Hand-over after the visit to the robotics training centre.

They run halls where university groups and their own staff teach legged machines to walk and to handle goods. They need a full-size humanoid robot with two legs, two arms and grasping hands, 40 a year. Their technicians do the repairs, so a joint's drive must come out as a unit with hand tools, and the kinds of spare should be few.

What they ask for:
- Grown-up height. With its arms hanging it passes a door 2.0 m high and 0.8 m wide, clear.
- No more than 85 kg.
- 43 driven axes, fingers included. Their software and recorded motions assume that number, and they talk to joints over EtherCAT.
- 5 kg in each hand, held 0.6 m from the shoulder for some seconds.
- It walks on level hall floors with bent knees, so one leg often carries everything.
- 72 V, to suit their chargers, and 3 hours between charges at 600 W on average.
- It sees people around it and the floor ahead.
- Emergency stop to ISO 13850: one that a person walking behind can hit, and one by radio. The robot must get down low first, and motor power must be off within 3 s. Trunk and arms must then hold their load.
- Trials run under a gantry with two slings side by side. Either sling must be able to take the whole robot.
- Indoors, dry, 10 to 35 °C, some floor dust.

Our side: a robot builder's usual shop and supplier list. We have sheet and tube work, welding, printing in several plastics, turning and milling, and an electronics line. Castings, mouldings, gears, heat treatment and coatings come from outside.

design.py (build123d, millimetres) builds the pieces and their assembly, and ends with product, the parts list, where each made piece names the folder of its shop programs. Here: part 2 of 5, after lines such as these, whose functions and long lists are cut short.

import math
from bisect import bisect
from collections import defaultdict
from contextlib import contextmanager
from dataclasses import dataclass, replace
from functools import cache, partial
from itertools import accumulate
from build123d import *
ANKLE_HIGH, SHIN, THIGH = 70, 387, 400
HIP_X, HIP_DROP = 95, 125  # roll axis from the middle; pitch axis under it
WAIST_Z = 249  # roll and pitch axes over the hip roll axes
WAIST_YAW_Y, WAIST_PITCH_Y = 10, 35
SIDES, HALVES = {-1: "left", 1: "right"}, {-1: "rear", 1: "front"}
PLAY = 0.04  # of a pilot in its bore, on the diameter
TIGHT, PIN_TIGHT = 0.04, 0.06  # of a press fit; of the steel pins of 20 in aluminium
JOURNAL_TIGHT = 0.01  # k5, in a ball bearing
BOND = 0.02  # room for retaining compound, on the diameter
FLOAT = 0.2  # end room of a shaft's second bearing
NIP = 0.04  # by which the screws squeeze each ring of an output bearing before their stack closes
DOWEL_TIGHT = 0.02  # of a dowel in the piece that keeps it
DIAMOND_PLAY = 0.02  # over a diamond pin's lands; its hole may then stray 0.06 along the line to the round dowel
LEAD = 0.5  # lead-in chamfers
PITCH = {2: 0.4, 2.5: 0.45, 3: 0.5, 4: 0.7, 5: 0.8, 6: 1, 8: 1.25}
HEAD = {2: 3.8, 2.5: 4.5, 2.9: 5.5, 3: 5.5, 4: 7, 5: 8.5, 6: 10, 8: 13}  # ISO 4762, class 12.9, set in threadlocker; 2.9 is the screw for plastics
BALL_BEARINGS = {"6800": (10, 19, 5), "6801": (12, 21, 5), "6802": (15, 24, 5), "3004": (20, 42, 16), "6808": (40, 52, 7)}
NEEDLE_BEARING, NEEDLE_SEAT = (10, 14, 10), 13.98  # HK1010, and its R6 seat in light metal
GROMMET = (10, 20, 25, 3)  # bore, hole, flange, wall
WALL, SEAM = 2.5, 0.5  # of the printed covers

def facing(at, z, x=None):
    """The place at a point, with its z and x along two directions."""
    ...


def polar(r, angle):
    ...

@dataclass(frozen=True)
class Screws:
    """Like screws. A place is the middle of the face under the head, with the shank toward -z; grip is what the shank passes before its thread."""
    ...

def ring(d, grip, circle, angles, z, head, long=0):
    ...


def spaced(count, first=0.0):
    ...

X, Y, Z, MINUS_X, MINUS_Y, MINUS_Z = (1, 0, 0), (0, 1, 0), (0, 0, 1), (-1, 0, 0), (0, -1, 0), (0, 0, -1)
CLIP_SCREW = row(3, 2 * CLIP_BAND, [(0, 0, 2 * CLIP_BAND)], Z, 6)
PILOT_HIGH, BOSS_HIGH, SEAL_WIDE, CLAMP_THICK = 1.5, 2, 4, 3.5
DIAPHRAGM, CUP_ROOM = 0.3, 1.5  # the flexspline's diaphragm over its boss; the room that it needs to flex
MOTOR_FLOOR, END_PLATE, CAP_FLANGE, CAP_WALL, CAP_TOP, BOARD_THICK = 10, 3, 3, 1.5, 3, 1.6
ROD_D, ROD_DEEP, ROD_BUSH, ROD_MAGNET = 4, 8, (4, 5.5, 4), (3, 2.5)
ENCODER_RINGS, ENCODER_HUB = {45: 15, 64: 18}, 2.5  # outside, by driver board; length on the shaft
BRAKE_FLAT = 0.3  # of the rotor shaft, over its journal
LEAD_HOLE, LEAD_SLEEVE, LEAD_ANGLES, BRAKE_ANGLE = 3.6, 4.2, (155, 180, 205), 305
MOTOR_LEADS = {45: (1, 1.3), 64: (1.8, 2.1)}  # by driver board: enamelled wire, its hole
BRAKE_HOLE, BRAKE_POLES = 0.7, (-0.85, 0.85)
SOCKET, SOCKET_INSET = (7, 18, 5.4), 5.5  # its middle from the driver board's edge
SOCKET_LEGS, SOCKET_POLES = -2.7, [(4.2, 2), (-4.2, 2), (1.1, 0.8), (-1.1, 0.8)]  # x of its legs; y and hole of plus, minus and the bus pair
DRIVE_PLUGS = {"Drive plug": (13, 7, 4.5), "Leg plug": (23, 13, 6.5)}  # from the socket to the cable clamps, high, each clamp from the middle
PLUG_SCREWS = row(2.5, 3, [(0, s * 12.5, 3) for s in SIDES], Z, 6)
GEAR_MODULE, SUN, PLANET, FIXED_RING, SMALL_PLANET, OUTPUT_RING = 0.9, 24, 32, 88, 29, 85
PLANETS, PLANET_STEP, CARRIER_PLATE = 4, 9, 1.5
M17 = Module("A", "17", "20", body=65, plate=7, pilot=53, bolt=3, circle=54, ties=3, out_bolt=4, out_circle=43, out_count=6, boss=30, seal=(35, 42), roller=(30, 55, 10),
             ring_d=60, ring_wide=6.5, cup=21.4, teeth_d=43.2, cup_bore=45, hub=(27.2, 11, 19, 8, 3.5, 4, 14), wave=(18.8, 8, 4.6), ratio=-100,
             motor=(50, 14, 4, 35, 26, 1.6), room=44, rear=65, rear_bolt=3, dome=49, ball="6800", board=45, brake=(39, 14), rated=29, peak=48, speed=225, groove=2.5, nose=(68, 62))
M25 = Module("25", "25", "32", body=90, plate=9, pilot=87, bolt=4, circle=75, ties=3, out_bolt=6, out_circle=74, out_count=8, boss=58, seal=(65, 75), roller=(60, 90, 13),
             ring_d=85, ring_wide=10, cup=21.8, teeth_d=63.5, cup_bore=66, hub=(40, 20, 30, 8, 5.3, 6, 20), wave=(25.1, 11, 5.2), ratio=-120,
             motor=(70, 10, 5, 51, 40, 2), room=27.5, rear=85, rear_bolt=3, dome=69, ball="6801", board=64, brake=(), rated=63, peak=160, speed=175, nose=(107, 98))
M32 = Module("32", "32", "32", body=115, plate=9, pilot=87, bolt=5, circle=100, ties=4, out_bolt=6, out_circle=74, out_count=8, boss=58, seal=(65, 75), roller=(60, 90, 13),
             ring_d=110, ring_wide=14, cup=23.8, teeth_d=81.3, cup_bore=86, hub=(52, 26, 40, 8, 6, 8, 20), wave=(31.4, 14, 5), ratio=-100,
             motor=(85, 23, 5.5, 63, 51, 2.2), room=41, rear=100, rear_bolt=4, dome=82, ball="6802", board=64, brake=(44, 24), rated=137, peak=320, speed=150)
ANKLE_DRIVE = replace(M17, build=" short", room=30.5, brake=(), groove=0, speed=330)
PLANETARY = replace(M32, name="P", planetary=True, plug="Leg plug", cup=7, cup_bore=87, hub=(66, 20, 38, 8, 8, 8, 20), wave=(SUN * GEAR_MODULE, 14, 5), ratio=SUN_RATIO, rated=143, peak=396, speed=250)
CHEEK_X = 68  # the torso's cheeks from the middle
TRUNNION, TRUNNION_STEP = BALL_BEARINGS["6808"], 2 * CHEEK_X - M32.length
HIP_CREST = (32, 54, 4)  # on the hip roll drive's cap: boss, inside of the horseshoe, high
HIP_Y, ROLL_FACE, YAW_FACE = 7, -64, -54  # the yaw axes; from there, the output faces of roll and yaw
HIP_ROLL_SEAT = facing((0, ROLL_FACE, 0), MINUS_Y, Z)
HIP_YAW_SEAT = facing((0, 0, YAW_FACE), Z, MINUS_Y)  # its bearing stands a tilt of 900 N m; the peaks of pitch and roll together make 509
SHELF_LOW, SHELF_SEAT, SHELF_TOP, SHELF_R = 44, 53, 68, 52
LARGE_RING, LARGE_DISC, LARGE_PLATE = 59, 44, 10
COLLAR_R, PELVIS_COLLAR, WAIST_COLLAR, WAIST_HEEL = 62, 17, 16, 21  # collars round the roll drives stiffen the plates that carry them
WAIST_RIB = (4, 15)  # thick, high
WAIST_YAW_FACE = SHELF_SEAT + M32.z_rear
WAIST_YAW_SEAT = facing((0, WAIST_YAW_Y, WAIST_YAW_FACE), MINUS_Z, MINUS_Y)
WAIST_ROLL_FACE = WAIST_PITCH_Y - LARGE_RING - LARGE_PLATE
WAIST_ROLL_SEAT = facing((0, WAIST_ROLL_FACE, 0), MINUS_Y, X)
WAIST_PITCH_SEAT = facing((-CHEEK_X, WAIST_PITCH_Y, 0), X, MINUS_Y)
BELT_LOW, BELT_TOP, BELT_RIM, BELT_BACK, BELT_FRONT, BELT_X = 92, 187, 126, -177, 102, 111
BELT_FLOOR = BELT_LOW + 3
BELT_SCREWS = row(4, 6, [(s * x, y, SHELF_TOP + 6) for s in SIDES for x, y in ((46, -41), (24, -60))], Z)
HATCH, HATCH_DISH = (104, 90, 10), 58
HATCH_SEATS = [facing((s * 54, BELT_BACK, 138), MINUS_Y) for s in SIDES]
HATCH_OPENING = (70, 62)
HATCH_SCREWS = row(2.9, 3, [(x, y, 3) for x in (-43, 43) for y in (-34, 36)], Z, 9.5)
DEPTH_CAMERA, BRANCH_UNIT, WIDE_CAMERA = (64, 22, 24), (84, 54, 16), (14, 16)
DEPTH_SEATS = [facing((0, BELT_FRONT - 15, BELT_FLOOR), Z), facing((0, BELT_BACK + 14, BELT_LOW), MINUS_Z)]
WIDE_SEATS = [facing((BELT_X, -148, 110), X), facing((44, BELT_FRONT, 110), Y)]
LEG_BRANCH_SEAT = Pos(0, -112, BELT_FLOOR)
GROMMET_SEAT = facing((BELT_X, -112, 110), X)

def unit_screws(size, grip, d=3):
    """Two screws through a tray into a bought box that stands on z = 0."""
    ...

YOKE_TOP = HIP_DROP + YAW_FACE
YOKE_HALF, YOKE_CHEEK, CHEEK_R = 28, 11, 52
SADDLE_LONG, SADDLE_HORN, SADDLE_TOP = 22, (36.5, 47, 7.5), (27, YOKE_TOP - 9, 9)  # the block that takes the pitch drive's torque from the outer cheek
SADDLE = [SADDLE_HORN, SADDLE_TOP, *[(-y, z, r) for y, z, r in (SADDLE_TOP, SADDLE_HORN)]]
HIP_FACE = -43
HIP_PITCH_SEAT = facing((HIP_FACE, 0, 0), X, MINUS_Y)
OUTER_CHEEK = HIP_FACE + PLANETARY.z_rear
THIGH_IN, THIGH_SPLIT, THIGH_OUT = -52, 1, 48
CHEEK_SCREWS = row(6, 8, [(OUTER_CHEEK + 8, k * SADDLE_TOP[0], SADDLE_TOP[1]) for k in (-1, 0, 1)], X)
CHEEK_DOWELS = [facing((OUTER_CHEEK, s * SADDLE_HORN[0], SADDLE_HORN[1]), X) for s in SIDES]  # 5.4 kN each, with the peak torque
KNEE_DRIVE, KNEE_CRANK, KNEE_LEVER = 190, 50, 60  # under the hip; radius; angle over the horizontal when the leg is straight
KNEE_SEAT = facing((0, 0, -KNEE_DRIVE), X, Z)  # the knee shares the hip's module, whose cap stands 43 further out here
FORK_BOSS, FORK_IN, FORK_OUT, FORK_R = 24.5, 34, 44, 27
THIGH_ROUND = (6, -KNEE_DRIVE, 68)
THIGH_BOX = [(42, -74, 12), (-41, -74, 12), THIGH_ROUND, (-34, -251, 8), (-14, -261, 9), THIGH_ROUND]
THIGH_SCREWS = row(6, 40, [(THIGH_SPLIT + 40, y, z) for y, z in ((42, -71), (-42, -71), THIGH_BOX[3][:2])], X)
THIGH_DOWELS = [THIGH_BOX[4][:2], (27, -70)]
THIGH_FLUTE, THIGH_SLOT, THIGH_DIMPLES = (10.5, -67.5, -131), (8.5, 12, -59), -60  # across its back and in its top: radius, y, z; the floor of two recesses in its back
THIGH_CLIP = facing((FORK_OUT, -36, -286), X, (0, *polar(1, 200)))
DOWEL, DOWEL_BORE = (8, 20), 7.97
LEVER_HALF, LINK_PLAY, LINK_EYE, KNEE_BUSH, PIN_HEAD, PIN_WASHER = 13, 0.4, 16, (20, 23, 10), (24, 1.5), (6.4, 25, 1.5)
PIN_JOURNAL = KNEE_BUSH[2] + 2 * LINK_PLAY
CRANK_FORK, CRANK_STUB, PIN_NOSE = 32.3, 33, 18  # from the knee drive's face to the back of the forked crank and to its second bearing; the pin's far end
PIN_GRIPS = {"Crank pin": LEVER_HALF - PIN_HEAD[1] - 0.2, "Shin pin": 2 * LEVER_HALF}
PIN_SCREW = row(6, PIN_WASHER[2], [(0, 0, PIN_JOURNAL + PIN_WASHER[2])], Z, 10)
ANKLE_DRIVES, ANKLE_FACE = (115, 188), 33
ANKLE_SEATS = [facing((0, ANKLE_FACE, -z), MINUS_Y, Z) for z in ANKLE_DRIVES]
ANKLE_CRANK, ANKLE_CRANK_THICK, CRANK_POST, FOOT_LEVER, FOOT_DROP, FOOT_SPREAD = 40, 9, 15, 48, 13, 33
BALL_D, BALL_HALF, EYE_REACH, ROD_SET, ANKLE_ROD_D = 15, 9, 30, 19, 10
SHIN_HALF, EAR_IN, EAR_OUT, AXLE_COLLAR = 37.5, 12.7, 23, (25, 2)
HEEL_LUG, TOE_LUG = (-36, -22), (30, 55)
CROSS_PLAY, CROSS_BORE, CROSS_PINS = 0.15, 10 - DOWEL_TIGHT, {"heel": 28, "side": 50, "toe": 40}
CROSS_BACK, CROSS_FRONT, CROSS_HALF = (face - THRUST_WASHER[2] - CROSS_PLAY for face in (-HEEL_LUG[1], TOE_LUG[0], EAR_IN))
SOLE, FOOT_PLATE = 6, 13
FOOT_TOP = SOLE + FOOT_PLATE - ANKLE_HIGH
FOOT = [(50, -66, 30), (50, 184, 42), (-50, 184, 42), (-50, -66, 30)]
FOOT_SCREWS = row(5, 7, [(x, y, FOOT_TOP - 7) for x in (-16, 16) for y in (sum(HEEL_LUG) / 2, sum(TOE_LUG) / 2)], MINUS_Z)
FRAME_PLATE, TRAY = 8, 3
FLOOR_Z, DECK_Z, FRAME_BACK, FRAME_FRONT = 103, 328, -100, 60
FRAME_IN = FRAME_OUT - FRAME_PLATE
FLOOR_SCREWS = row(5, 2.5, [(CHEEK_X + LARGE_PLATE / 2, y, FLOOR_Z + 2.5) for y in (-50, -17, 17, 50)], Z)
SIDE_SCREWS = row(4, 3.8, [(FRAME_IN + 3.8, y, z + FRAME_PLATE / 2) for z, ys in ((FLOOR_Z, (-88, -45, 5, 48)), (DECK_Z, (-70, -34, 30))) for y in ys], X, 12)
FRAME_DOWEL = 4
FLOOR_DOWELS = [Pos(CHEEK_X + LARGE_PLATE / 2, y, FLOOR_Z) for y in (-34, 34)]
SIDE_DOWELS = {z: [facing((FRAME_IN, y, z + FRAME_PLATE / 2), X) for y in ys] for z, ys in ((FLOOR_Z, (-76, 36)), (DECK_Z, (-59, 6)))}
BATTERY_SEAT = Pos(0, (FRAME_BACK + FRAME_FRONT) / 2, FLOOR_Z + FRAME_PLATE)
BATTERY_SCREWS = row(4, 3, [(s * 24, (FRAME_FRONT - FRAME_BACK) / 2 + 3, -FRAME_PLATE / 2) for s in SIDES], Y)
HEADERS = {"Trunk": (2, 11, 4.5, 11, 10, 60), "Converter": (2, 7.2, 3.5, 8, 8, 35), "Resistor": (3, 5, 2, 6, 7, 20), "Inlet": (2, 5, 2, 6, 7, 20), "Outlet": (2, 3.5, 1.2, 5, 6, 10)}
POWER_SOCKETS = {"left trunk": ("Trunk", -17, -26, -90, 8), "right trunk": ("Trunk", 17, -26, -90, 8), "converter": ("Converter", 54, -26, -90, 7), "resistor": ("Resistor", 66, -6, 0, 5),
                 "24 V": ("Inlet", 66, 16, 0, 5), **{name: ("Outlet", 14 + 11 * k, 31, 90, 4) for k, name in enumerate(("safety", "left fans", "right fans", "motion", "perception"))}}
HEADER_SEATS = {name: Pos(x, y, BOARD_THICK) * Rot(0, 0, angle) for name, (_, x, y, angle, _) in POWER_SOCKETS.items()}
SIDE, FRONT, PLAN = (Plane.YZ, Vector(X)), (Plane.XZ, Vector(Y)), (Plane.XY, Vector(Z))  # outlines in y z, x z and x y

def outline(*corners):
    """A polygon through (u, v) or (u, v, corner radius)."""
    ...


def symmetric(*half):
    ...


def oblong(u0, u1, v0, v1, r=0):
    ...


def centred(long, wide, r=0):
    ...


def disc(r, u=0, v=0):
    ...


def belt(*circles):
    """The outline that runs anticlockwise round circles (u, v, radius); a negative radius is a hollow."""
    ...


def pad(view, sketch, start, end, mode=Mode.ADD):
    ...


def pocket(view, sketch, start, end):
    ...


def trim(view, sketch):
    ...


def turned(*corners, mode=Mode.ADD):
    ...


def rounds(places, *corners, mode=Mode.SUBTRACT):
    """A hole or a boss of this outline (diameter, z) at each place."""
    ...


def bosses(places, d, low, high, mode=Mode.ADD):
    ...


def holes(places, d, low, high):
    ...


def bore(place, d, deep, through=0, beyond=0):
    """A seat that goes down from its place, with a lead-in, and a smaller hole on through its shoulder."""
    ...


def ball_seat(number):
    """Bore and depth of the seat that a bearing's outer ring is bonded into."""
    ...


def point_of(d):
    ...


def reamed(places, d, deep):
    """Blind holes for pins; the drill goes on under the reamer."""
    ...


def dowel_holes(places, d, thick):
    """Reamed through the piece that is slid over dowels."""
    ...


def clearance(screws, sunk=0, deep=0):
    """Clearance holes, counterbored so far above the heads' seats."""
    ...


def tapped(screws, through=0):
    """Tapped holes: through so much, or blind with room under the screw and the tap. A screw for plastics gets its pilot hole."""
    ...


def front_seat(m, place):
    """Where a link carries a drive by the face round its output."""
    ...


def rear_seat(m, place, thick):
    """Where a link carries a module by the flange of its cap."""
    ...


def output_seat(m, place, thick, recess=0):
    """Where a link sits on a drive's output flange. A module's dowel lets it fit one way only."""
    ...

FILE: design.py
def make_motor_housing(m):
    stator, _, turns, _, _, bare = m.motor
    seat, wide = ball_seat(m.ball)
    z, rim, well = m.z_motor, m.z_motor - m.ring_wide / 2 + 0.1, stator - 2 * bare + 1.2
    step = [(m.body, z + 12, 1), (m.rear, z + 12)] if m.rear < m.body else []
    with BuildPart() as housing:
        turned((seat - 3, z + 0.5), (m.teeth_d + 2, z + 0.5), (m.teeth_d + 2, z), (m.ring_d, z), (m.ring_d, rim, LEAD), (m.body, rim, LEAD),
               *[(d, h + 3 * (m.bolt > 4), *c) for d, h, *c in step], (m.rear, m.z_end, LEAD), (stator + 0.05, m.z_end, LEAD), (stator + 0.05, m.z_stack), (well, m.z_stack),
               (well, m.z_stack - turns - 1), (seat + 5, m.z_stack - turns - 1), (seat + 5, z + 1.5 + wide), (seat, z + 1.5 + wide, 0.3), (seat, z + 1.5), (seat - 3, z + 1.5))
        longest = max(s.length - s.grip for s in ([m.sleeve_screws] if m.nose else [m.tie_screws, m.front_screws]))
        tapped(ring(m.bolt, 0, m.circle, m.tie_angles + m.mount_angles, z, -1, longest))
        tapped(ring(m.rear_bolt, 0, m.rear_circle, m.rear_angles, m.z_end, 1, 6))
    return housing.part


def make_rotor_shaft(m):
    _, stack, _, _, rotor, _ = m.motor
    journal, _, wide = BALL_BEARINGS[m.ball]
    nose, back, hollow = m.wave[1] - 0.03, m.z_stack + stack + 2, ROD_BUSH[1] + 0.1
    tight, easy, narrow, step = journal + JOURNAL_TIGHT, journal - BOND, ROD_D + 0.6, m.z_stack
    with BuildPart() as shaft:
        turned((hollow, step + point_of(hollow - narrow)), (narrow, step), (narrow, m.z_shaft), (nose, m.z_shaft, LEAD), (nose, m.z_motor - 0.3), (tight, m.z_motor - 0.3, 0.2), (tight, m.z_motor + 1.5 + wide), (journal + 2.5, m.z_motor + 1.5 + wide),
               (journal + 2.5, m.z_stack - 3), (rotor + 2, m.z_stack - 3), (rotor + 2, m.z_stack - 2), (rotor - PLAY, m.z_stack - 2), (rotor - PLAY, back, LEAD), (journal + 2.5 - PLAY, back),
               (journal + 2.5 - PLAY, m.z_end - FLOAT, 0.3), (easy, m.z_end - FLOAT), (easy, m.z_magnet - ENCODER_HUB, 0.3), (journal - 2 + DOWEL_TIGHT, m.z_magnet - ENCODER_HUB), (journal - 2 + DOWEL_TIGHT, m.z_magnet, 0.3), (hollow, m.z_magnet))
        pocket(PLAN, oblong(m.wave[1] / 2 - 0.5, 20, -10, 10), m.z_shaft, m.z_shaft + m.wave[2])  # flat for the set screw
        if m.brake and m.z_end - m.brake[1] < back:  # the brake reaches into the rotor
            turned((journal + 2.5 - PLAY, back), (rotor - 4, back), (rotor - 4, m.z_stack + 3), (journal + 2.5 - PLAY, m.z_stack + 3), mode=Mode.SUBTRACT)
        if m.brake:  # two flats drive its disc
            for s in SIDES:
                pocket(PLAN, oblong(s * (journal / 2 + BRAKE_FLAT), s * journal, -6, 6), m.z_end - m.brake[1], m.z_end)
    return shaft.part


def lead_places(board, angles=(*LEAD_ANGLES, BRAKE_ANGLE)):
    return [Rot(0, 0, angle) * Pos(board / 2 - 3, 0, 0) for angle in angles]


def make_end_plate(m):
    """It carries the brake, the driver board and the rear bearing, whose inner ring floats on the shaft."""
    seat, wide = ball_seat(m.ball)
    z, spigot, pilot, ledge, lip = m.z_end, m.motor[0], m.dome - 2 * CAP_WALL - 0.1, m.board - 11, m.z_end + wide
    with BuildPart() as plate:
        turned((seat, z, 0.3), (spigot - 3, z), (spigot - 3, z - 1.5), (spigot, z - 1.5, 0.3), (spigot, z), (m.rear, z, 0.3), (m.rear, z + END_PLATE, 0.3), (pilot, z + END_PLATE),
               (pilot, m.z_board, LEAD), (ledge, m.z_board), (ledge, lip + 1), (seat - 2.5, lip + 1), (seat - 2.5, lip), (seat, lip))
        clearance(ring(m.rear_bolt, END_PLATE, m.rear_circle, m.rear_angles, z + END_PLATE, 1))
        tapped(m.board_screws, m.z_board - z)
        holes(lead_places(m.board), LEAD_SLEEVE, z, m.z_board)
        if m.groove:
            for place in lead_places(m.board):
                pocket(PLAN, place * belt((-0.2, 0, 2.5), ((spigot - m.board_circle) / 2 - 4.6, 0, 2.5)), z, z + m.groove)
        if m.brake:
            clearance(m.brake_screws, m.z_board - z - END_PLATE)
    return plate.part


def make_cap(m, kind=""):
    """The plug is screwed on to it, and shuts the socket's window. The hip roll cap has a boss in a horseshoe."""
    z, inside, top, under = m.z_end + END_PLATE, m.dome - 2 * CAP_WALL, m.length, m.length - CAP_TOP
    stub, step, end = TRUNNION[0] + JOURNAL_TIGHT, top + TRUNNION_STEP - 2 * FLOAT, top + TRUNNION_STEP + TRUNNION[2]
    boss, horseshoe, high = HIP_CREST
    crest = top + high * (kind == "Hip roll cap")
    trunnion = [(stub + 3, top), (stub + 3, step), (stub, step), (stub, end, LEAD), (0, end), (0, end - 2), (TRUNNION[0] - 8, end - 2), (TRUNNION[0] - 8, under)]
    middle = trunnion if kind == "Trunnion cap" else [(0, crest), (0, under)]
    with BuildPart() as cap:
        turned((inside, z, 0.3), (m.rear, z, 0.3), (m.rear, m.z_rear, 0.3), (m.dome - PLAY, m.z_rear), (m.dome - PLAY, crest, 1), *middle, (inside, under))
        if crest > top:
            turned((boss, top), (horseshoe, top), (horseshoe, crest), (boss, crest), mode=Mode.SUBTRACT)
            pocket(PLAN, oblong(boss / 2 + 1, m.rear, -19, 19), top, crest)
        clearance(ring(m.rear_bolt, CAP_FLANGE, m.rear_circle, m.rear_angles, m.z_rear, 1))
        pocket(PLAN, Pos(m.plug_seat.position.X, 0) * centred(SOCKET[0] + 0.4, SOCKET[1] + 0.4, 3.2), under, top)
        tapped(PLUG_SCREWS.at(m.plug_seat), CAP_TOP)
    return cap.part


def make_encoder_rod(m):
    """It brings the output's angle through the hollow shaft to the driver board. Its magnet lies in its tip, so the motor half slides off over it."""
    d, deep = ROD_MAGNET[0] + 0.1, ROD_MAGNET[1]
    with BuildPart() as rod:
        pad(PLAN, disc(ROD_D / 2), m.z_spigot - ROD_DEEP, m.z_magnet)
        rounds([Pos(0, 0, m.z_magnet)], (d, 0), (d, -deep), (0, -deep - 0.3 * d))
    return rod.part


def brake_poles(board):
    return [lead_places(board)[-1] * Pos(0, y, 0) for y in BRAKE_POLES]


def make_driver_board(d):
    with BuildPart() as board:
        with BuildSketch():
            Circle(d / 2)
            with PolarLocations(d / 2 - 3, 2, 90):
                Circle(1.1, mode=Mode.SUBTRACT)
        extrude(amount=BOARD_THICK)
        holes(lead_places(d, LEAD_ANGLES), MOTOR_LEADS[d][1], 0, BOARD_THICK)
        holes(brake_poles(d), BRAKE_HOLE, 0, BOARD_THICK)
        for y, hole in SOCKET_POLES:
            holes([Pos(d / 2 - SOCKET_INSET + SOCKET_LEGS, y)], hole, 0, BOARD_THICK)
    return board.part


# Bought parts of the joint modules
def make_ring(inside, outside, wide, edge=0.0):
    c = (edge,) if edge else ()
    with BuildPart() as part:
        turned((inside, 0, *c), (outside, 0, *c), (outside, wide, *c), (inside, wide, *c))
    return part.part


def make_pin(d, length):
    with BuildPart() as pin:
        turned((0, 0), (d, 0, 0.05 * d), (d, length, 0.05 * d), (0, length))
    return pin.part


def make_diamond_pin(d, length):
    """Its upper half is relieved to two lands that face along y, so it locates that way only"""
    head, flank, tip = d - DIAMOND_PLAY, 0.4 * d, 0.6 * d
    with BuildPart() as pin:
        turned((0, 0), (d, 0, 0.05 * d), (d, length / 2), (head, length / 2), (head, length, LEAD), (0, length))
        for s in SIDES:
            pocket(PLAN, outline((s * flank, 0), (0, tip), (s * d, tip), (s * d, -tip), (0, -tip)), length / 2, length)
    return pin.part


def make_race(sizes, outer, share=0.32):
    inside, outside, wide = sizes
    split = inside + share * (outside - inside)
    return make_ring(split + 0.5, outside, wide, 0.3) if outer else make_ring(inside, split, wide, 0.3)


def make_circular_spline(m):
    """The planetary set's fixed ring has a nose, which clamps the output bearing's outer ring."""
    teeth = FIXED_RING * GEAR_MODULE if m.planetary else m.teeth_d
    step, low = m.z_cup + CARRIER_PLATE + PLANET_STEP + 0.3, m.z_clamp - NIP
    nose = [(teeth + 0.1, step), (m.cup_bore, step), (m.cup_bore, low), (m.roller[1] - 0.2, low), (m.roller[1] - 0.2, m.z_ring)] if m.planetary else [(teeth + 0.1, m.z_ring)]
    with BuildPart() as spline:
        turned(*nose, (m.ring_d, m.z_ring, 0.6), (m.ring_d, m.z_motor, 0.6), (teeth + 0.1, m.z_motor))
        clearance(ring(m.bolt, m.ring_wide, m.circle, spaced(12), m.z_motor, 1))
    return spline.part


def make_flexspline(m):
    boss, hole, _, _, thick = m.hub[:5]
    d, z, wall = m.teeth_d - 0.3, m.z_cup, 0.6
    with BuildPart() as cup:
        turned((hole, z), (boss, z), (boss, z + DIAPHRAGM), (d, z + DIAPHRAGM, 2), (d, m.z_motor), (d - 2 * wall, m.z_motor), (d - 2 * wall, z + DIAPHRAGM + wall, 1.7),
               (boss, z + DIAPHRAGM + wall), (boss, z + thick), (hole, z + thick))
        clearance(m.hub_screws)
    return cup.part


def make_planet_carrier(m):
    """It floats between the two ring gears. All gears of the set are drawn at their pitch circles, without teeth"""
    low, centres = m.z_cup + CARRIER_PLATE, (SUN + PLANET) * GEAR_MODULE
    planets = [Pos(*polar(centres / 2, angle)) for angle in spaced(PLANETS, 0.5)]
    with BuildPart() as carrier:
        for k, teeth in enumerate((SMALL_PLANET, PLANET)):
            bosses(planets, teeth * GEAR_MODULE - 0.1, low + k * PLANET_STEP, low + (k + 1) * PLANET_STEP)
        for z in (m.z_cup, low + 2 * PLANET_STEP):
            turned((m.wave[0] + 0.1, z), (centres + 16, z), (centres + 16, z + CARRIER_PLATE), (m.wave[0] + 0.1, z + CARRIER_PLATE))
    return carrier.part


def make_output_gear(m):
    """The planetary set's output ring. Its hub clamps the output bearing's inner ring against the flange."""
    shoulder, hole, _, _, thick = m.hub[:5]
    journal, outside, teeth, top = m.roller[0] - BOND, m.cup_bore - 1, OUTPUT_RING * GEAR_MODULE + 0.1, m.z_cup + CARRIER_PLATE + PLANET_STEP - 0.8
    with BuildPart() as gear:
        turned((hole, m.z_hub, 0.3), (journal, m.z_hub, LEAD), (journal, m.z_clamp), (shoulder, m.z_clamp), (shoulder, m.z_clamp + 0.5), (outside, m.z_clamp + 0.5),
               (outside, top, LEAD), (teeth, top), (teeth, m.z_hub + thick), (hole, m.z_hub + thick))
        tapped(m.gear_screws, thick)
    return gear.part


def make_encoder_ring(m):
    """It has the motor's ten pole pairs, whose fields cancel on the axis, where the output's sensor lies."""
    journal, outside = BALL_BEARINGS[m.ball][0], ENCODER_RINGS[m.board]
    with BuildPart() as magnet:
        turned((journal - 2, 0), (journal + 2, 0), (journal + 2, ENCODER_HUB / 2), (outside, ENCODER_HUB / 2), (outside, ENCODER_HUB), (journal - 2, ENCODER_HUB))
    return magnet.part


def set_screw_seat(m):
    return facing((m.wave[1] / 2 - 0.5 + 4, 0, m.z_shaft + m.wave[2] / 2), X)


def make_wave_generator(m):
    """Its hub points into the cup. The planetary set has a sun gear in its place."""
    hub, hole, high = m.wave
    plug = [(hub, m.z_motor - 0.3)] if m.planetary else [(hub, m.z_shaft + high), (m.teeth_d - 1.9, m.z_shaft + high), (m.teeth_d - 1.9, m.z_motor - 0.3)]
    with BuildPart() as generator:
        turned((hole, m.z_shaft), (hub, m.z_shaft), *plug, (hole, m.z_motor - 0.3, 0.2))
        holes([set_screw_seat(m)], 3, -5, hub)
    return generator.part


def make_stator(m):
    outside, stack, turns, gap, _, bare = m.motor
    z, wound = m.z_stack, outside - 2 * bare
    with BuildPart() as stator:
        turned((gap, z), (gap + 2.6, z), (gap + 2.6, z - turns, 1.2), (wound, z - turns, 1.2), (wound, z), (outside, z, 0.3), (outside, z + stack), (wound, z + stack),
               (wound, z + stack + turns, 1.2), (gap + 2.6, z + stack + turns, 1.2), (gap + 2.6, z + stack), (gap, z + stack))
    return stator.part


def make_brake(m):
    outside, thick = m.brake
    z, inside, relief = m.z_end - thick, BALL_BEARINGS[m.ball][0] + 7, BALL_BEARINGS[m.ball][1] + 1
    with BuildPart() as brake:
        turned((inside, z), (outside, z), (outside, m.z_end), (relief, m.z_end), (relief, m.z_end - FLOAT), (inside, m.z_end - FLOAT),
               (inside, z + 2.9), (outside - 3, z + 2.9), (outside - 3, z + 1), (inside, z + 1))
        tapped(m.brake_screws, 4.5)
    return brake.part


def make_brake_disc(m):
    z, hole = m.z_end - m.brake[1], BALL_BEARINGS[m.ball][0] + 2.5
    with BuildPart() as lining:
        turned((hole, z), (hole + 3.5, z), (hole + 3.5, z + 1.2), (m.brake[0] - 4, z + 1.2), (m.brake[0] - 4, z + 2.7), (hole + 3.5, z + 2.7), (hole + 3.5, z + 7), (hole, z + 7))
        for s in SIDES:
            pad(PLAN, oblong(s * (BALL_BEARINGS[m.ball][0] / 2 + BRAKE_FLAT + PLAY / 2), s * (hole / 2 + 0.2), -4.2, 4.2), z, z + 7)
    return lining.part


def plug_key(wide, long):
    """The hollow of a socket of this size, and its plug's nose. One end is pointed, so it fits one way round."""
    x, y = wide / 2 - 0.8, long / 2 - 0.8
    return outline((-x, -y, 0.8 * x), (x, -y, 0.8 * x), (x, y - 0.7 * x), (0.3 * x, y), (-0.3 * x, y), (-x, y - 0.7 * x))


def make_socket(size):
    wide, long, high = size
    with BuildPart() as socket:
        pad(PLAN, centred(wide, long, min(3, 0.43 * wide)), 0, high)
        pocket(PLAN, plug_key(wide, long), 0.4, high)
    return socket.part


def make_drive_plug(name):
    """It clamps the cable that comes and the one that goes on, and joins them, so that its contacts carry one drive's current only."""
    (reach, high, apart), (wide, long, deep) = DRIVE_PLUGS[name], SOCKET
    with BuildPart() as part:
        pad(PLAN, oblong(-wide / 2 - 0.7, reach - 3, -apart - high / 2 - 1.5, apart + high / 2 + 1.5, 2), 0, high)
        chamfer(part.edges().group_by(Axis.Z)[-1], 0.8)
        pad(PLAN, centred(wide + 1, 31, 3.5), 0, PLUG_SCREWS.grip)
        bosses([facing((reach, s * apart, high / 2), X) for s in SIDES], high - 0.6, -6, 0)
        pad(PLAN, plug_key(wide, long), 0.5 - deep, 0)
        clearance(PLUG_SCREWS, high)
    return part.part


def header_size(kind):
    poles, pitch, _, wide, high, _ = HEADERS[kind]
    return wide, poles * pitch + 2, high


def header_poles(name):
    """Where a socket's pins go through the power board, plus first."""
    poles, pitch = HEADERS[POWER_SOCKETS[name][0]][:2]
    return [HEADER_SEATS[name] * Pos(0, (k - (poles - 1) / 2) * pitch, 0) for k in range(poles)]


def make_angled_plug(size, high):
    """It stands on its socket's rim, and its cable leaves toward x."""
    wide, long, deep = size
    with BuildPart() as part:
        pad(PLAN, centred(wide, long, 1), 0, high)
        pad(PLAN, plug_key(wide, long), 0.5 - deep, 0)
    return part.part


def make_screw(d, length):
    high = d if d in PITCH else 2.4
    with BuildPart() as screw:
        turned((0, -length), (d, -length, 0.12 * d if d in PITCH else 1.15), (d, 0), (HEAD[d], 0), (HEAD[d], high, 0.1 * d if d in PITCH else 1), (0, high))
        with BuildSketch(Plane.XY.offset(high)):
            RegularPolygon(0.4 * d, 6, major_radius=False)
        extrude(amount=-0.55 * high, mode=Mode.SUBTRACT)
    return screw.part


def make_set_screw():
    with BuildPart() as screw:
        turned((0, -4), (3, -4, 0.35), (3, 0), (0, 0))
        with BuildSketch():
            RegularPolygon(0.75, 6, major_radius=False)
        extrude(amount=-2, mode=Mode.SUBTRACT)
    return screw.part


def make_servo_case(m):
    with BuildPart() as case:
        turned((m.flange + 0.1, m.face - PILOT_HIGH), (m.pilot - PLAY, m.face - PILOT_HIGH), (m.pilot - PLAY, m.face), (m.body, m.face, LEAD), (m.body, m.length, 1), (m.bore, m.length), (m.bore, 18.1), (m.flange + 0.1, 18.1))
        tapped(m.front_screws, 8)
        tapped(m.rear_screws, 8)
    return case.part


def make_servo_output(m):
    with BuildPart() as output:
        turned((m.bore, -BOSS_HIGH), (m.boss - PLAY, -BOSS_HIGH, LEAD), (m.boss - PLAY, 0), (m.flange, 0, LEAD), (m.flange, 18), (m.bore, 18))
        tapped(m.out_screws, 8)
    return output.part


# Pelvis and waist
def make_pelvis():
    """A deep beam with a collar round each hip roll drive, and a shelf for the waist."""
    front = HIP_Y + ROLL_FACE - 1
    seat, back = front - M32.plate, front - M32.plate - PELVIS_COLLAR
    with BuildPart() as pelvis:
        pad(FRONT, belt((HIP_X, 0, COLLAR_R), (70, SHELF_TOP - 20, 20), (-70, SHELF_TOP - 20, 20), (-HIP_X, 0, COLLAR_R), (0, -44, -30)), back, front)
        pad(PLAN, symmetric((SHELF_R + 12, front - 1), (SHELF_R + 12, front), (SHELF_R, front, 10.5), (SHELF_R, WAIST_YAW_Y + SHELF_R, SHELF_R)), SHELF_LOW, SHELF_TOP)
        pocket(PLAN, disc(M32.rear / 2 + 0.5, 0, WAIST_YAW_Y), SHELF_SEAT, SHELF_TOP)
        pocket(PLAN, oblong(-SHELF_R, SHELF_R, -10, 70), SHELF_SEAT, SHELF_TOP)
        pocket(FRONT, oblong(-24, 24, 4, 34, 12), back, front)  # cable way
        rear_seat(M32, WAIST_YAW_SEAT, SHELF_SEAT - SHELF_LOW)
        for s in SIDES:
            pocket(FRONT, disc(M32.body / 2 + 0.5, s * HIP_X), back, seat)
            front_seat(M32, Pos(s * HIP_X, HIP_Y, 0) * HIP_ROLL_SEAT)
        tapped(BELT_SCREWS)
    return pelvis.part


def make_waist_yoke():
    """On the yaw output; it carries the roll drive in a collar, on a thick heel"""
    low, front = WAIST_YAW_FACE - WAIST_Z, WAIST_ROLL_FACE - 1
    seat, back, half = front - M32.plate, front - M32.plate - WAIST_COLLAR, LARGE_DISC - 3
    with BuildPart() as yoke:
        pad(SIDE, outline((back, low), (60, low), (60, low + LARGE_PLATE), (22, low + LARGE_PLATE, 20), (-4, low + WAIST_HEEL, 20), (back, low + WAIST_HEEL)), -half, half)
        trim(PLAN, belt((0, WAIST_YAW_Y, LARGE_DISC), (-LARGE_DISC, back, 0), (LARGE_DISC, back, 0)))
        pad(FRONT, belt((0, 0, COLLAR_R), (-half - 11, low + WAIST_HEEL, -11), (-half, low, 0), (half, low, 0), (half + 11, low + WAIST_HEEL, -11)), back, front)
        pocket(FRONT, disc(M32.body / 2 + 0.5), back, seat)
        output_seat(M32, Pos(0, 0, -WAIST_Z) * WAIST_YAW_SEAT, WAIST_HEEL)
        front_seat(M32, WAIST_ROLL_SEAT)
    return yoke.part


def eye(r, half, reach, angle, straight):
    """A ring of radius r that flows into a narrower strap, which ends at reach in the direction of angle."""
    hollow = half + 11
    return Rot(0, 0, angle) * belt((0, 0, r), (reach - straight, -hollow, -11), (reach, -half, 0), (reach, half, 0), (reach - straight, hollow, -11))


def make_waist_cross():
    """On the roll output; it carries the pitch drive. Two ribs take the yaw torque round its corner"""
    side, reach, web = 1 - CHEEK_X, WAIST_PITCH_Y - WAIST_ROLL_FACE, WAIST_ROLL_FACE + LARGE_PLATE
    thick, high = WAIST_RIB
    with BuildPart() as cross:
        pad(FRONT, belt((0, 0, LARGE_DISC), (side, LARGE_DISC, 0), (side, -LARGE_DISC, 0)), WAIST_ROLL_FACE, web + high)
        pad(SIDE, Pos(WAIST_PITCH_Y, 0) * eye(LARGE_RING, LARGE_DISC, reach, 180, LARGE_PLATE), side, side + M32.plate)
        pocket(FRONT, oblong(side + M32.plate, 60, thick - LARGE_DISC, LARGE_DISC - thick, 10.5), web, web + high)
        pocket(FRONT, oblong(12, 60, -LARGE_DISC, LARGE_DISC), web, web + high)
        pocket(SIDE, disc(M32.body / 2 + 0.5, WAIST_PITCH_Y), side + M32.plate, 0)
        output_seat(M32, WAIST_ROLL_SEAT, LARGE_PLATE)
        front_seat(M32, WAIST_PITCH_SEAT)
    return cross.part


@cache
def make_waist_housing():
    """The right half. The two depth cameras and the legs' bus branch are screwed to both halves."""
    posts = [(p.position.X, p.position.Y) for p in BELT_SCREWS.places if p.position.X > 0]

    def plan(inset):
        return symmetric((BELT_X - inset, BELT_BACK + inset, 6 - inset), (BELT_X - inset, -30, 60 - inset), (66 - inset, BELT_FRONT - inset, 14 - inset))
    with BuildPart() as housing:
        pad(PLAN, plan(0), BELT_LOW, BELT_TOP)
        trim(SIDE, outline((BELT_BACK, 0), (BELT_FRONT, 0), (BELT_FRONT, BELT_RIM), (-140, BELT_RIM, 20), (-167, BELT_TOP), (BELT_BACK, BELT_TOP)))  # the torso's hem swings into it
        pocket(PLAN, plan(3), BELT_FLOOR, BELT_TOP)
        bosses(BELT_SCREWS.places, 13, -BELT_SCREWS.grip, BELT_FLOOR - SHELF_TOP - BELT_SCREWS.grip)
        x, y = posts[-1]
        pad(PLAN, belt(*[(*p, 3) for p in posts]), SHELF_TOP, BELT_LOW)
        pad(SIDE, outline((y, SHELF_TOP), (y - 8, SHELF_TOP), (y - 88, BELT_LOW), (y, BELT_LOW)), x - 2, x + 2)  # rib
        pocket(PLAN, disc(M32.body / 2 + 1, 0, WAIST_YAW_Y), BELT_LOW, BELT_FLOOR)
        clearance(BELT_SCREWS, 30)
        pocket(FRONT, oblong(-30, 30, BELT_FLOOR + 4, BELT_FLOOR + 20, 6), BELT_FRONT - 3, BELT_FRONT)
        for seat in DEPTH_SEATS:
            clearance(unit_screws(DEPTH_CAMERA, 3).at(seat))
        clearance(unit_screws(BRANCH_UNIT, 3).at(LEG_BRANCH_SEAT))
        (wide, high), screws = HATCH_OPENING, HATCH_SCREWS.at(HATCH_SEATS[1])
        extrude(HATCH_SEATS[1] * oblong(-wide / 2, wide / 2, -high / 2, high / 2, 10), amount=-3, mode=Mode.SUBTRACT)
        bosses(screws.places, 8, -12, -screws.grip)
        tapped(screws)
        holes(WIDE_SEATS, WIDE_CAMERA[0] + 0.2, -3, 0)
        holes([GROMMET_SEAT], GROMMET[1], -3, 0)
        pocket(PLAN, oblong(-18, 18, -84, -70, 6), BELT_LOW, BELT_FLOOR)  # cable ways to the drives of waist and hips
        holes([Pos(88, -158, 0)], 16, BELT_LOW, BELT_FLOOR)
        holes(DEPTH_SEATS[1:], 12, -3, 0)
        trim(PLAN, oblong(SEAM / 2, 2 * BELT_X, 2 * BELT_BACK, 2 * BELT_FRONT))
    return housing.part


def make_waist_hatch():
    wide, high, thick = HATCH
    with BuildPart() as hatch:
        pad(PLAN, oblong(-wide / 2, wide / 2, -high / 2, high / 2, 6), 0, thick)
        chamfer(hatch.edges().group_by(Axis.Z)[-1], 2)
        rounds([Pos(0, -3, thick)], (HATCH_DISH, 0), (HATCH_DISH - 8, -7))
        pad(PLAN, oblong(-HATCH_DISH / 2, HATCH_DISH / 2, -2, 6), 2, thick - 1)  # grip
        clearance(HATCH_SCREWS, thick)
    return hatch.part


# Leg
def make_hip_bracket():
    """On the roll output; it cradles the yaw drive."""
    r, low = M25.nose[0] / 2 + 4.5, YAW_FACE + 1
    floor, wall = YAW_FACE + M25.face, ROLL_FACE + LARGE_PLATE
    with BuildPart() as bracket:
        pad(SIDE, outline((ROLL_FACE, low), (r, low), (r, floor), (2, floor, 11), (wall, 8, 11), (wall, r), (ROLL_FACE, r)), -r, r)
        trim(PLAN, outline((-r, ROLL_FACE), (r, ROLL_FACE), (r, r - 3, 46), (-r, r - 3, 46)))
        trim(FRONT, outline((-r, low), (r, low), (r, LARGE_DISC, LARGE_DISC), (-r, LARGE_DISC, LARGE_DISC)))
        pocket(PLAN, oblong(4 - r, r - 4, wall, 2 * r, 10.5), floor, r)
        output_seat(M32, HIP_ROLL_SEAT, LARGE_PLATE)
        front_seat(M25, HIP_YAW_SEAT)
    return bracket.part


def make_hip_yoke():
    """On the yaw output. Its inner cheek steadies the thigh; the outer one is screwed and dowelled to its saddle."""
    inner, under = THIGH_IN - 1, YOKE_TOP - LARGE_PLATE
    root = OUTER_CHEEK - SADDLE_LONG
    with BuildPart() as yoke:
        half = [(inner - YOKE_CHEEK, YOKE_HALF), (-42, YOKE_HALF, 20), (-21, LARGE_DISC, 34), (root, LARGE_DISC)]
        pad(PLAN, outline(*half, *[(x, -y, *r) for x, y, *r in reversed(half)]), under, YOKE_TOP)
        pad(SIDE, belt(*SADDLE), root, OUTER_CHEEK)
        pocket(SIDE, disc(PLANETARY.rear / 2 + 1), root, OUTER_CHEEK)
        for x, y, _ in (place.position for place in M25.out_screws.only(0, -1).places):  # room for two of the flange's screws
            pocket(PLAN, disc(10.5, x - 4.5, y), 0, under)
        pad(SIDE, eye(CHEEK_R, YOKE_HALF, YOKE_TOP, 90, LARGE_PLATE), inner - YOKE_CHEEK, inner)
        bore(facing((inner, 0, 0), X), *ball_seat("6808"), TRUNNION[1] - 4, YOKE_CHEEK)
        holes([facing((inner, *polar(39, a)), X) for a in spaced(8, 0.5)], 15, -YOKE_CHEEK, 0)
        output_seat(M25, Pos(0, 0, YOKE_TOP), YOKE_TOP)
        tapped(CHEEK_SCREWS)
        reamed(CHEEK_DOWELS, DOWEL[0] - DOWEL_TIGHT, DOWEL[0])
    return yoke.part


def make_hip_cheek():
    thick = CHEEK_SCREWS.grip
    with BuildPart() as cheek:
        pad(SIDE, belt((0, 0, CHEEK_R), *SADDLE), OUTER_CHEEK, OUTER_CHEEK + thick)
        rear_seat(PLANETARY, HIP_PITCH_SEAT, thick)
        clearance(CHEEK_SCREWS)
        dowel_holes(CHEEK_DOWELS, DOWEL[0], thick)
    return cheek.part


def make_hip_trunnion():
    stub, wide, step = TRUNNION[0] + JOURNAL_TIGHT, TRUNNION[2], 1 - 2 * FLOAT
    with BuildPart() as trunnion:
        turned((TRUNNION[0] - 10, -6.5), (M32.boss + 2 * TIGHT, -6.5, LEAD), (M32.boss + 2 * TIGHT, 0), (stub + 3, 0), (stub + 3, step), (stub, step), (stub, 1 + wide, LEAD), (TRUNNION[0] - 10, 1 + wide, LEAD))
    return trunnion.part


def knee_fork(s):
    """The lower plate of a thigh half, with its knee bearing's seat."""
    pad(SIDE, belt((*THIGH_ROUND[:2], THIGH_ROUND[2] - 1), (0, -THIGH, FORK_R)), s * FORK_IN, s * FORK_OUT)
    pad(SIDE, disc(FORK_R - 1, 0, -THIGH), s * FORK_BOSS, s * FORK_IN)
    pocket(SIDE, belt((2, -296, 24), (0, -348, 15)), s * FORK_IN, s * FORK_OUT)
    seat, wide = ball_seat("3004")
    bore(facing((s * FORK_BOSS, 0, -THIGH), (-s, 0, 0)), seat, wide, seat - 6, FORK_OUT - FORK_BOSS)


@cache
def make_thigh_inner():
    with BuildPart() as thigh:
        pad(SIDE, belt(THIGH_BOX[0], (78, -38, -30), (0, 0, LARGE_DISC), *THIGH_BOX[1:]), THIGH_IN, HIP_FACE)
        pad(SIDE, belt(*THIGH_BOX), HIP_FACE, THIGH_SPLIT)
        knee_fork(-1)
        pocket(SIDE, belt((12, -120, 42), (-10, -112, 42), (*THIGH_ROUND[:2], THIGH_ROUND[2] - 4)), THIGH_IN + 3.5, THIGH_SPLIT)
        pocket(SIDE, oblong(6, 90, -290, -205), -FORK_IN, THIGH_SPLIT)  # the knee link leaves here
        chamfer([e for e in thigh.edges(Select.LAST).filter_by(Axis.X) if abs(e.length - FORK_IN - THIGH_SPLIT) < 0.01], LEAD)
        pocket(SIDE, disc(*THIGH_FLUTE), THIGH_IN, THIGH_SPLIT)
        pocket(FRONT, Pos(-22, -KNEE_DRIVE) * centred(30, 21, 10.2), -80, THIGH_DIMPLES)
        pad(SIDE, disc(FORK_R, 0, -KNEE_DRIVE), THIGH_IN, -CRANK_STUB)  # for the knee crank's second bearing
        seat, wide = ball_seat("3004")
        bore(facing((-CRANK_STUB, 0, -KNEE_DRIVE), X), seat, wide + FLOAT, seat - 6, -CRANK_STUB - THIGH_IN)
        output_seat(PLANETARY, HIP_PITCH_SEAT, HIP_FACE - THIGH_IN)
        tapped(THIGH_SCREWS)
        reamed([facing((THIGH_SPLIT, *p), X) for p in THIGH_DOWELS], DOWEL[0], DOWEL[1] / 2 + 0.5)
    return thigh.part

@cache
def make_thigh_outer():
    with BuildPart() as thigh:
        pad(SIDE, belt(*THIGH_BOX), THIGH_SPLIT, THIGH_OUT)
        knee_fork(1)
        pocket(SIDE, disc(PLANETARY.body / 2 + 1, 0, -KNEE_DRIVE), PLANETARY.face, THIGH_OUT)
        pocket(SIDE, belt((40, -104, 15), (10, -91, 16), (-16, -84, 18), (-34, -98, 17), (-43, -128, 9), (0, -KNEE_DRIVE, -62), (52, -134, 9)), THIGH_SPLIT, THIGH_OUT - 3.5)
        pocket(SIDE, disc(*THIGH_SLOT), THIGH_SPLIT, THIGH_OUT - 8)
        pocket(FRONT, disc(9, 20, -KNEE_DRIVE), -80, THIGH_DIMPLES)
        front_seat(PLANETARY, KNEE_SEAT)
        tapped(CLIP_SCREW.at(THIGH_CLIP))
        clearance(THIGH_SCREWS, THIGH_OUT - THIGH_SPLIT - THIGH_SCREWS.grip)
        reamed([facing((THIGH_SPLIT, *p), MINUS_X) for p in THIGH_DOWELS], DOWEL_BORE, DOWEL[1] / 2 + 0.5)
    return thigh.part


def make_knee_crank():
    """A fork, which holds the link's pin at both ends, and runs with its stub in a second bearing."""
    grip, slot, (stub, _, wide) = PIN_GRIPS["Crank pin"], -LEVER_HALF - PIN_JOURNAL, BALL_BEARINGS["3004"]
    with BuildPart() as crank:
        pad(PLAN, belt((0, 0, LARGE_DISC), (KNEE_CRANK, 0, LINK_EYE)), -LEVER_HALF, 0)
        pad(PLAN, belt((-18, 8, 10), (-18, -8, 10), (KNEE_CRANK, 0, LINK_EYE)), -CRANK_FORK, -LEVER_HALF)
        pocket(FRONT, oblong(-4, 2 * KNEE_CRANK, slot, -LEVER_HALF, 5.2), -LARGE_DISC, LARGE_DISC)
        pad(PLAN, disc(AXLE_COLLAR[0] / 2), -CRANK_STUB, -CRANK_FORK)
        pad(PLAN, disc((stub + JOURNAL_TIGHT) / 2), -CRANK_STUB - wide + 1, -CRANK_STUB)
        pad(PLAN, disc((stub - 0.3) / 2), -CRANK_STUB - wide, -CRANK_STUB)  # lead-in
        output_seat(PLANETARY, Pos(), CRANK_FORK, BOSS_HIGH + 2.5)
        holes([Pos(KNEE_CRANK, 0, 0)], PIN_HEAD[0] + 0.5, grip - LEVER_HALF, 0)
        bore(Pos(KNEE_CRANK, 0, grip - LEVER_HALF), KNEE_BUSH[0], grip)
        holes([Pos(KNEE_CRANK, 0, 0)], PIN_NOSE, -CRANK_FORK, slot)
    return crank.part


def make_crank_pin():
    """It is pressed into both cheeks of the fork, up to its head; the link runs on it above z = 0."""
    grip, (head, high), end = PIN_GRIPS["Crank pin"], PIN_HEAD, CRANK_FORK - LEVER_HALF
    journal, seat, nose = KNEE_BUSH[0] - 0.03, KNEE_BUSH[0] + PIN_TIGHT, PIN_NOSE + PIN_TIGHT
    with BuildPart() as pin:
        turned((10, -grip - high), (head, -grip - high, 0.3), (head, -grip), (seat, -grip), (seat, -1), (journal, 0), (journal, PIN_JOURNAL - FLOAT, 0.3),
               (nose, PIN_JOURNAL - FLOAT), (nose, end, LEAD), (10, end))
    return pin.part


def make_knee_link():
    """It pulls when the knee straightens: with the drive's peak torque 8 kN, and 16 kN at the ends of the range."""
    long, (_, seat, wide) = THIGH - KNEE_DRIVE, KNEE_BUSH
    with BuildPart() as link:
        pad(PLAN, belt((0, 0, LINK_EYE), (22, -29, -20), (long - 22, -29, -20), (long, 0, LINK_EYE), (long - 22, 29, -20), (22, 29, -20)), 0, wide)
        for x in (0, long):
            bore(Pos(x, 0, wide), seat, wide)
    return link.part


def make_knee_axle():
    """It is pressed through the shin up to its collar."""
    (d, _, wide), (collar, thick) = BALL_BEARINGS["3004"], AXLE_COLLAR
    journal, end, stop = d + JOURNAL_TIGHT, FORK_BOSS + wide, FORK_BOSS - 0.1
    with BuildPart() as axle:
        turned((11, -end), (journal, -end, 1), (journal, 1 - FORK_BOSS), (d + PIN_TIGHT, 2 - FORK_BOSS), (d + PIN_TIGHT, stop - thick), (collar, stop - thick), (collar, stop),
               (journal, stop), (journal, end, 1), (11, end))
    return axle.part


def make_shin():
    front, top, low = ANKLE_FACE - 1, -ANKLE_DRIVES[0] + 42, -ANKLE_DRIVES[1] - 40
    pin, collar = polar(KNEE_CRANK, KNEE_LEVER), FORK_BOSS - 0.1 - AXLE_COLLAR[1]
    with BuildPart() as shin:
        pad(SIDE, belt((0, 0, 13), (-10, top - 6, 22), (-12, low + 12, 20), (-48, low - 36, -30), (0, -SHIN, 13), (78, low - 60, -60), (front - 30, low + 6, 30), (front - 30, top - 4, 30)), -SHIN_HALF, SHIN_HALF)
        trim(FRONT, symmetric((EAR_OUT, -SHIN - 14), (EAR_OUT, -SHIN + 40, 20), (30, -SHIN + 60, 20), (SHIN_HALF, low, 100), (SHIN_HALF, -68, 20), (collar, -36, 11), (collar, 14)))
        pad(SIDE, disc(13), 0.1 - FORK_BOSS, collar)
        pad(SIDE, belt((0, 0, 22), (-10, top - 6, 22), (front - 30, top - 4, 30), (*pin, LINK_EYE)), -LEVER_HALF, LEVER_HALF)
        for seat, z in zip(ANKLE_SEATS, ANKLE_DRIVES):
            pocket(SIDE, oblong(-20, 14, -z - 27, -z + 27, 10.5), -SHIN_HALF, SHIN_HALF)
            front_seat(ANKLE_DRIVE, seat)
        pocket(FRONT, oblong(3 - SHIN_HALF, SHIN_HALF - 3, low + 5, top - 7, 16), -40, ANKLE_FACE - M17.face)
        pocket(FRONT, symmetric((26, -SHIN + 54, 9), (32.5, low + 1, 9)), -12, front)  # open to the front
        pocket(FRONT, symmetric((32, top - 3, 9), (29.5, -62, 9), (20, -42, 9)), -17, front + 10)
        pocket(FRONT, oblong(-16, 16, -SHIN + 60, -SHIN + 70, 4.5), -40, 0)
        pocket(FRONT, oblong(-EAR_IN, EAR_IN, -SHIN - 30, -SHIN + 32, 6.5), -40, 40)
        bore(facing((collar, 0, 0), X), BALL_BEARINGS["3004"][0], 2 * FORK_BOSS)
        holes([facing((0, *pin), X)], KNEE_BUSH[0], -LEVER_HALF, LEVER_HALF)
        pocket(FRONT, oblong(-11, 11, -66, -52, 6.5), -40, 0)  # cable way
        for s in SIDES:
            bore(facing((s * EAR_OUT, 0, -SHIN), (s, 0, 0)), NEEDLE_SEAT, EAR_OUT - EAR_IN)
    return shin.part


def make_ankle_crank():
    with BuildPart() as crank:
        pad(PLAN, belt((0, 0, ANKLE_DRIVE.pilot / 2 + 0.5), (ANKLE_CRANK, 0, 8)), -ANKLE_CRANK_THICK, 0)
        pad(PLAN, disc(6.5, ANKLE_CRANK), -CRANK_POST, 0)
        output_seat(ANKLE_DRIVE, Pos(), ANKLE_CRANK_THICK)
        holes([Pos(ANKLE_CRANK, 0, 0)], 6, -CRANK_POST, 0)  # M6
    return crank.part


def make_ankle_rod(centres):
    with BuildPart() as rod:
        pad(PLAN, disc(ANKLE_ROD_D / 2), ROD_SET, centres - ROD_SET)
        tapped(Screws(6, ROD_SET, (facing((0, 0, 0), MINUS_Z), Pos(0, 0, centres)), EYE_REACH))
    return rod.part


def make_ankle_cross():
    d, back, front, half = CROSS_BORE, -CROSS_BACK, CROSS_FRONT, CROSS_HALF
    with BuildPart() as cross:
        pad(PLAN, symmetric((8, back), (half, -8, 6), (half, 8, 6), (8, front)), -8, 8)
        for axis, start, end in ((X, -half, half), (Y, back, front)):
            rounds([facing((0, 0, 0), axis)], (d + 2 * LEAD, start), (d, start + LEAD), (d, end - LEAD), (d + 2 * LEAD, end))
    return cross.part


def make_pull_dowel(d, length):
    """A screw in the M5 thread at its outer end draws it; the groove that lets the air out is left off"""
    with BuildPart() as pin:
        turned((0, 0), (d, 0, LEAD), (d, length, LEAD), (5, length, LEAD), (5, length - 12), (0, length - 13))
    return pin.part


def ball_screws():
    """They hold the lower rod ends to the ankle block."""
    return Screws(6, 2 * BALL_HALF, tuple(facing((s * (FOOT_SPREAD + BALL_HALF), FOOT_LEVER, -FOOT_DROP), (s, 0, 0)) for s in SIDES))


def make_ankle_block():
    arm = FOOT_SPREAD - BALL_HALF
    with BuildPart() as block:
        pad(FRONT, belt((0, 0, 14), (-13, -30, 12), (-25, FOOT_TOP, 0), (25, FOOT_TOP, 0), (13, -30, 12)), *HEEL_LUG)
        pad(FRONT, symmetric((25, FOOT_TOP), (25, FOOT_TOP + 9), (9, -31, 6.5), (arm, -FOOT_DROP - 7), (arm, 7 - FOOT_DROP), (6, 12, 10)), *TOE_LUG)
        pad(PLAN, oblong(-25, 25, HEEL_LUG[0], TOE_LUG[1]), FOOT_TOP, FOOT_TOP + 7)
        for (y, inner), way in ((HEEL_LUG, MINUS_Y), (TOE_LUG[::-1], Y)):
            bore(facing((0, y, 0), way), NEEDLE_SEAT, abs(y - inner))
        tapped(ball_screws())
        tapped(FOOT_SCREWS)
    return block.part


def make_foot():
    low = SOLE - ANKLE_HIGH
    with BuildPart() as foot:
        pad(PLAN, outline(*FOOT), low, FOOT_TOP)
        for s in SIDES:  # pockets between the ribs
            pocket(PLAN, oblong(s * 3, s * 45, 60, 108, 9), low + 3, FOOT_TOP)
            pocket(PLAN, outline((s * 3, 113, 9), (s * 45, 113, 9), (s * 45, 156, 20), (s * 22, 178, 12), (s * 3, 178, 9)), low + 3, FOOT_TOP)
            pocket(PLAN, oblong(s * 28, s * 45, -42, 49, 8.2), low + 3, FOOT_TOP)
        pocket(PLAN, oblong(-21, 21, -19, 27, 9), low + 3, FOOT_TOP)
        clearance(FOOT_SCREWS, FOOT_PLATE - FOOT_SCREWS.grip)
    return foot.part


def make_sole():
    with BuildPart() as sole:
        pad(PLAN, outline(*FOOT), 0, SOLE)
    return sole.part


def make_rod_end():
    """Its ball turns about x, and its shank points along z."""
    with BuildPart() as end:
        pad(SIDE, disc(10.5), -3.25, 3.25)
        pad(PLAN, disc(3), 0, EYE_REACH)
        Sphere(BALL_D / 2 + 0.04, rotation=(0, 90, 0), mode=Mode.SUBTRACT)
    return end.part


def make_rod_end_ball():
    with BuildPart() as ball:
        Sphere(BALL_D / 2)
        Cylinder(4.2, 2 * BALL_HALF)
        Hole(3.03)
    return ball.part


def make_lock_nut():
    with BuildPart() as nut:
        with BuildSketch():
            RegularPolygon(5, 6, major_radius=False)
            Circle(3, mode=Mode.SUBTRACT)
        extrude(amount=3.2)
    return nut.part


def make_shin_pin():
    """It is pressed through its lever up to its head; the link runs on it above z = 0."""
    grip, journal, seat, (head, high) = PIN_GRIPS["Shin pin"], KNEE_BUSH[0] - 0.03, KNEE_BUSH[0] + PIN_TIGHT, PIN_HEAD
    with BuildPart() as pin:
        turned((0, -grip - high), (head, -grip - high, 0.3), (head, -grip), (seat, -grip), (seat, -1), (journal, 0), (journal, PIN_JOURNAL, LEAD), (0, PIN_JOURNAL))
        tapped(PIN_SCREW)
    return pin.part


# Torso frame
def make_torso_cheek(s):
    """The left one sits on the waist's pitch output, the right one on a bearing."""
    with BuildPart() as cheek:
        pad(SIDE, belt((WAIST_PITCH_Y, 0, LARGE_DISC), (60, FLOOR_Z, 0), (-60, FLOOR_Z, 0), (-48, FLOOR_Z - 18, 12)), s * CHEEK_X, s * (CHEEK_X + LARGE_PLATE))
        pocket(SIDE, outline((-46, 83, 7), (-16, 38, 7), (54, 52, 7), (48, 83, 7)), -100, 100)
        if s < 0:
            output_seat(M32, WAIST_PITCH_SEAT, LARGE_PLATE)
        else:
            bore(facing((CHEEK_X, WAIST_PITCH_Y, 0), MINUS_X), *ball_seat("6808"), TRUNNION[1] - 4, LARGE_PLATE)
        tapped(on_side(FLOOR_SCREWS, s))
        reamed(all_sided(FLOOR_DOWELS, s), FRAME_DOWEL - DOWEL_TIGHT, FRAME_DOWEL)
    return cheek.part


def sided(place, s, turned_over=False):
    """A place on the right, or its twin on the left for a piece that is symmetric about its y = 0 (turned over: its x = 0)."""
    if s > 0:
        return place
    plane = Plane(place)
    at, x, z = (Vector(-v.X, v.Y, v.Z) for v in (plane.origin, plane.x_dir, plane.z_dir))
    return Location(Plane(origin=at, x_dir=-x if turned_over else x, z_dir=z))


def all_sided(places, s):
    return tuple(sided(p, s) for p in places)


def on_side(screws, s):
    return replace(screws, places=all_sided(screws.places, s))


def make_torso_floor():
    top = FLOOR_Z + FRAME_PLATE
    with BuildPart() as floor:
        pad(PLAN, oblong(-FRAME_IN, FRAME_IN, FRAME_BACK, FRAME_FRONT), FLOOR_Z, top)
        for back, front in ((FRAME_BACK + 14, -26), (-14, FRAME_FRONT - 14)):
            pocket(PLAN, oblong(-54, 54, back, front, 12), FLOOR_Z, top)
        for s in SIDES:
            pocket(PLAN, oblong(s * 83, s * 101, -68, 28, 8.5), FLOOR_Z, top)
            clearance(on_side(FLOOR_SCREWS, s), FRAME_PLATE)
            tapped(on_side(SIDE_SCREWS, s))
            dowel_holes(all_sided(FLOOR_DOWELS, s), FRAME_DOWEL, FRAME_PLATE)
            reamed(all_sided(SIDE_DOWELS[FLOOR_Z], s), FRAME_DOWEL - DOWEL_TIGHT, FRAME_DOWEL)
        tapped(BATTERY_SCREWS.at(BATTERY_SEAT))
    return floor.part
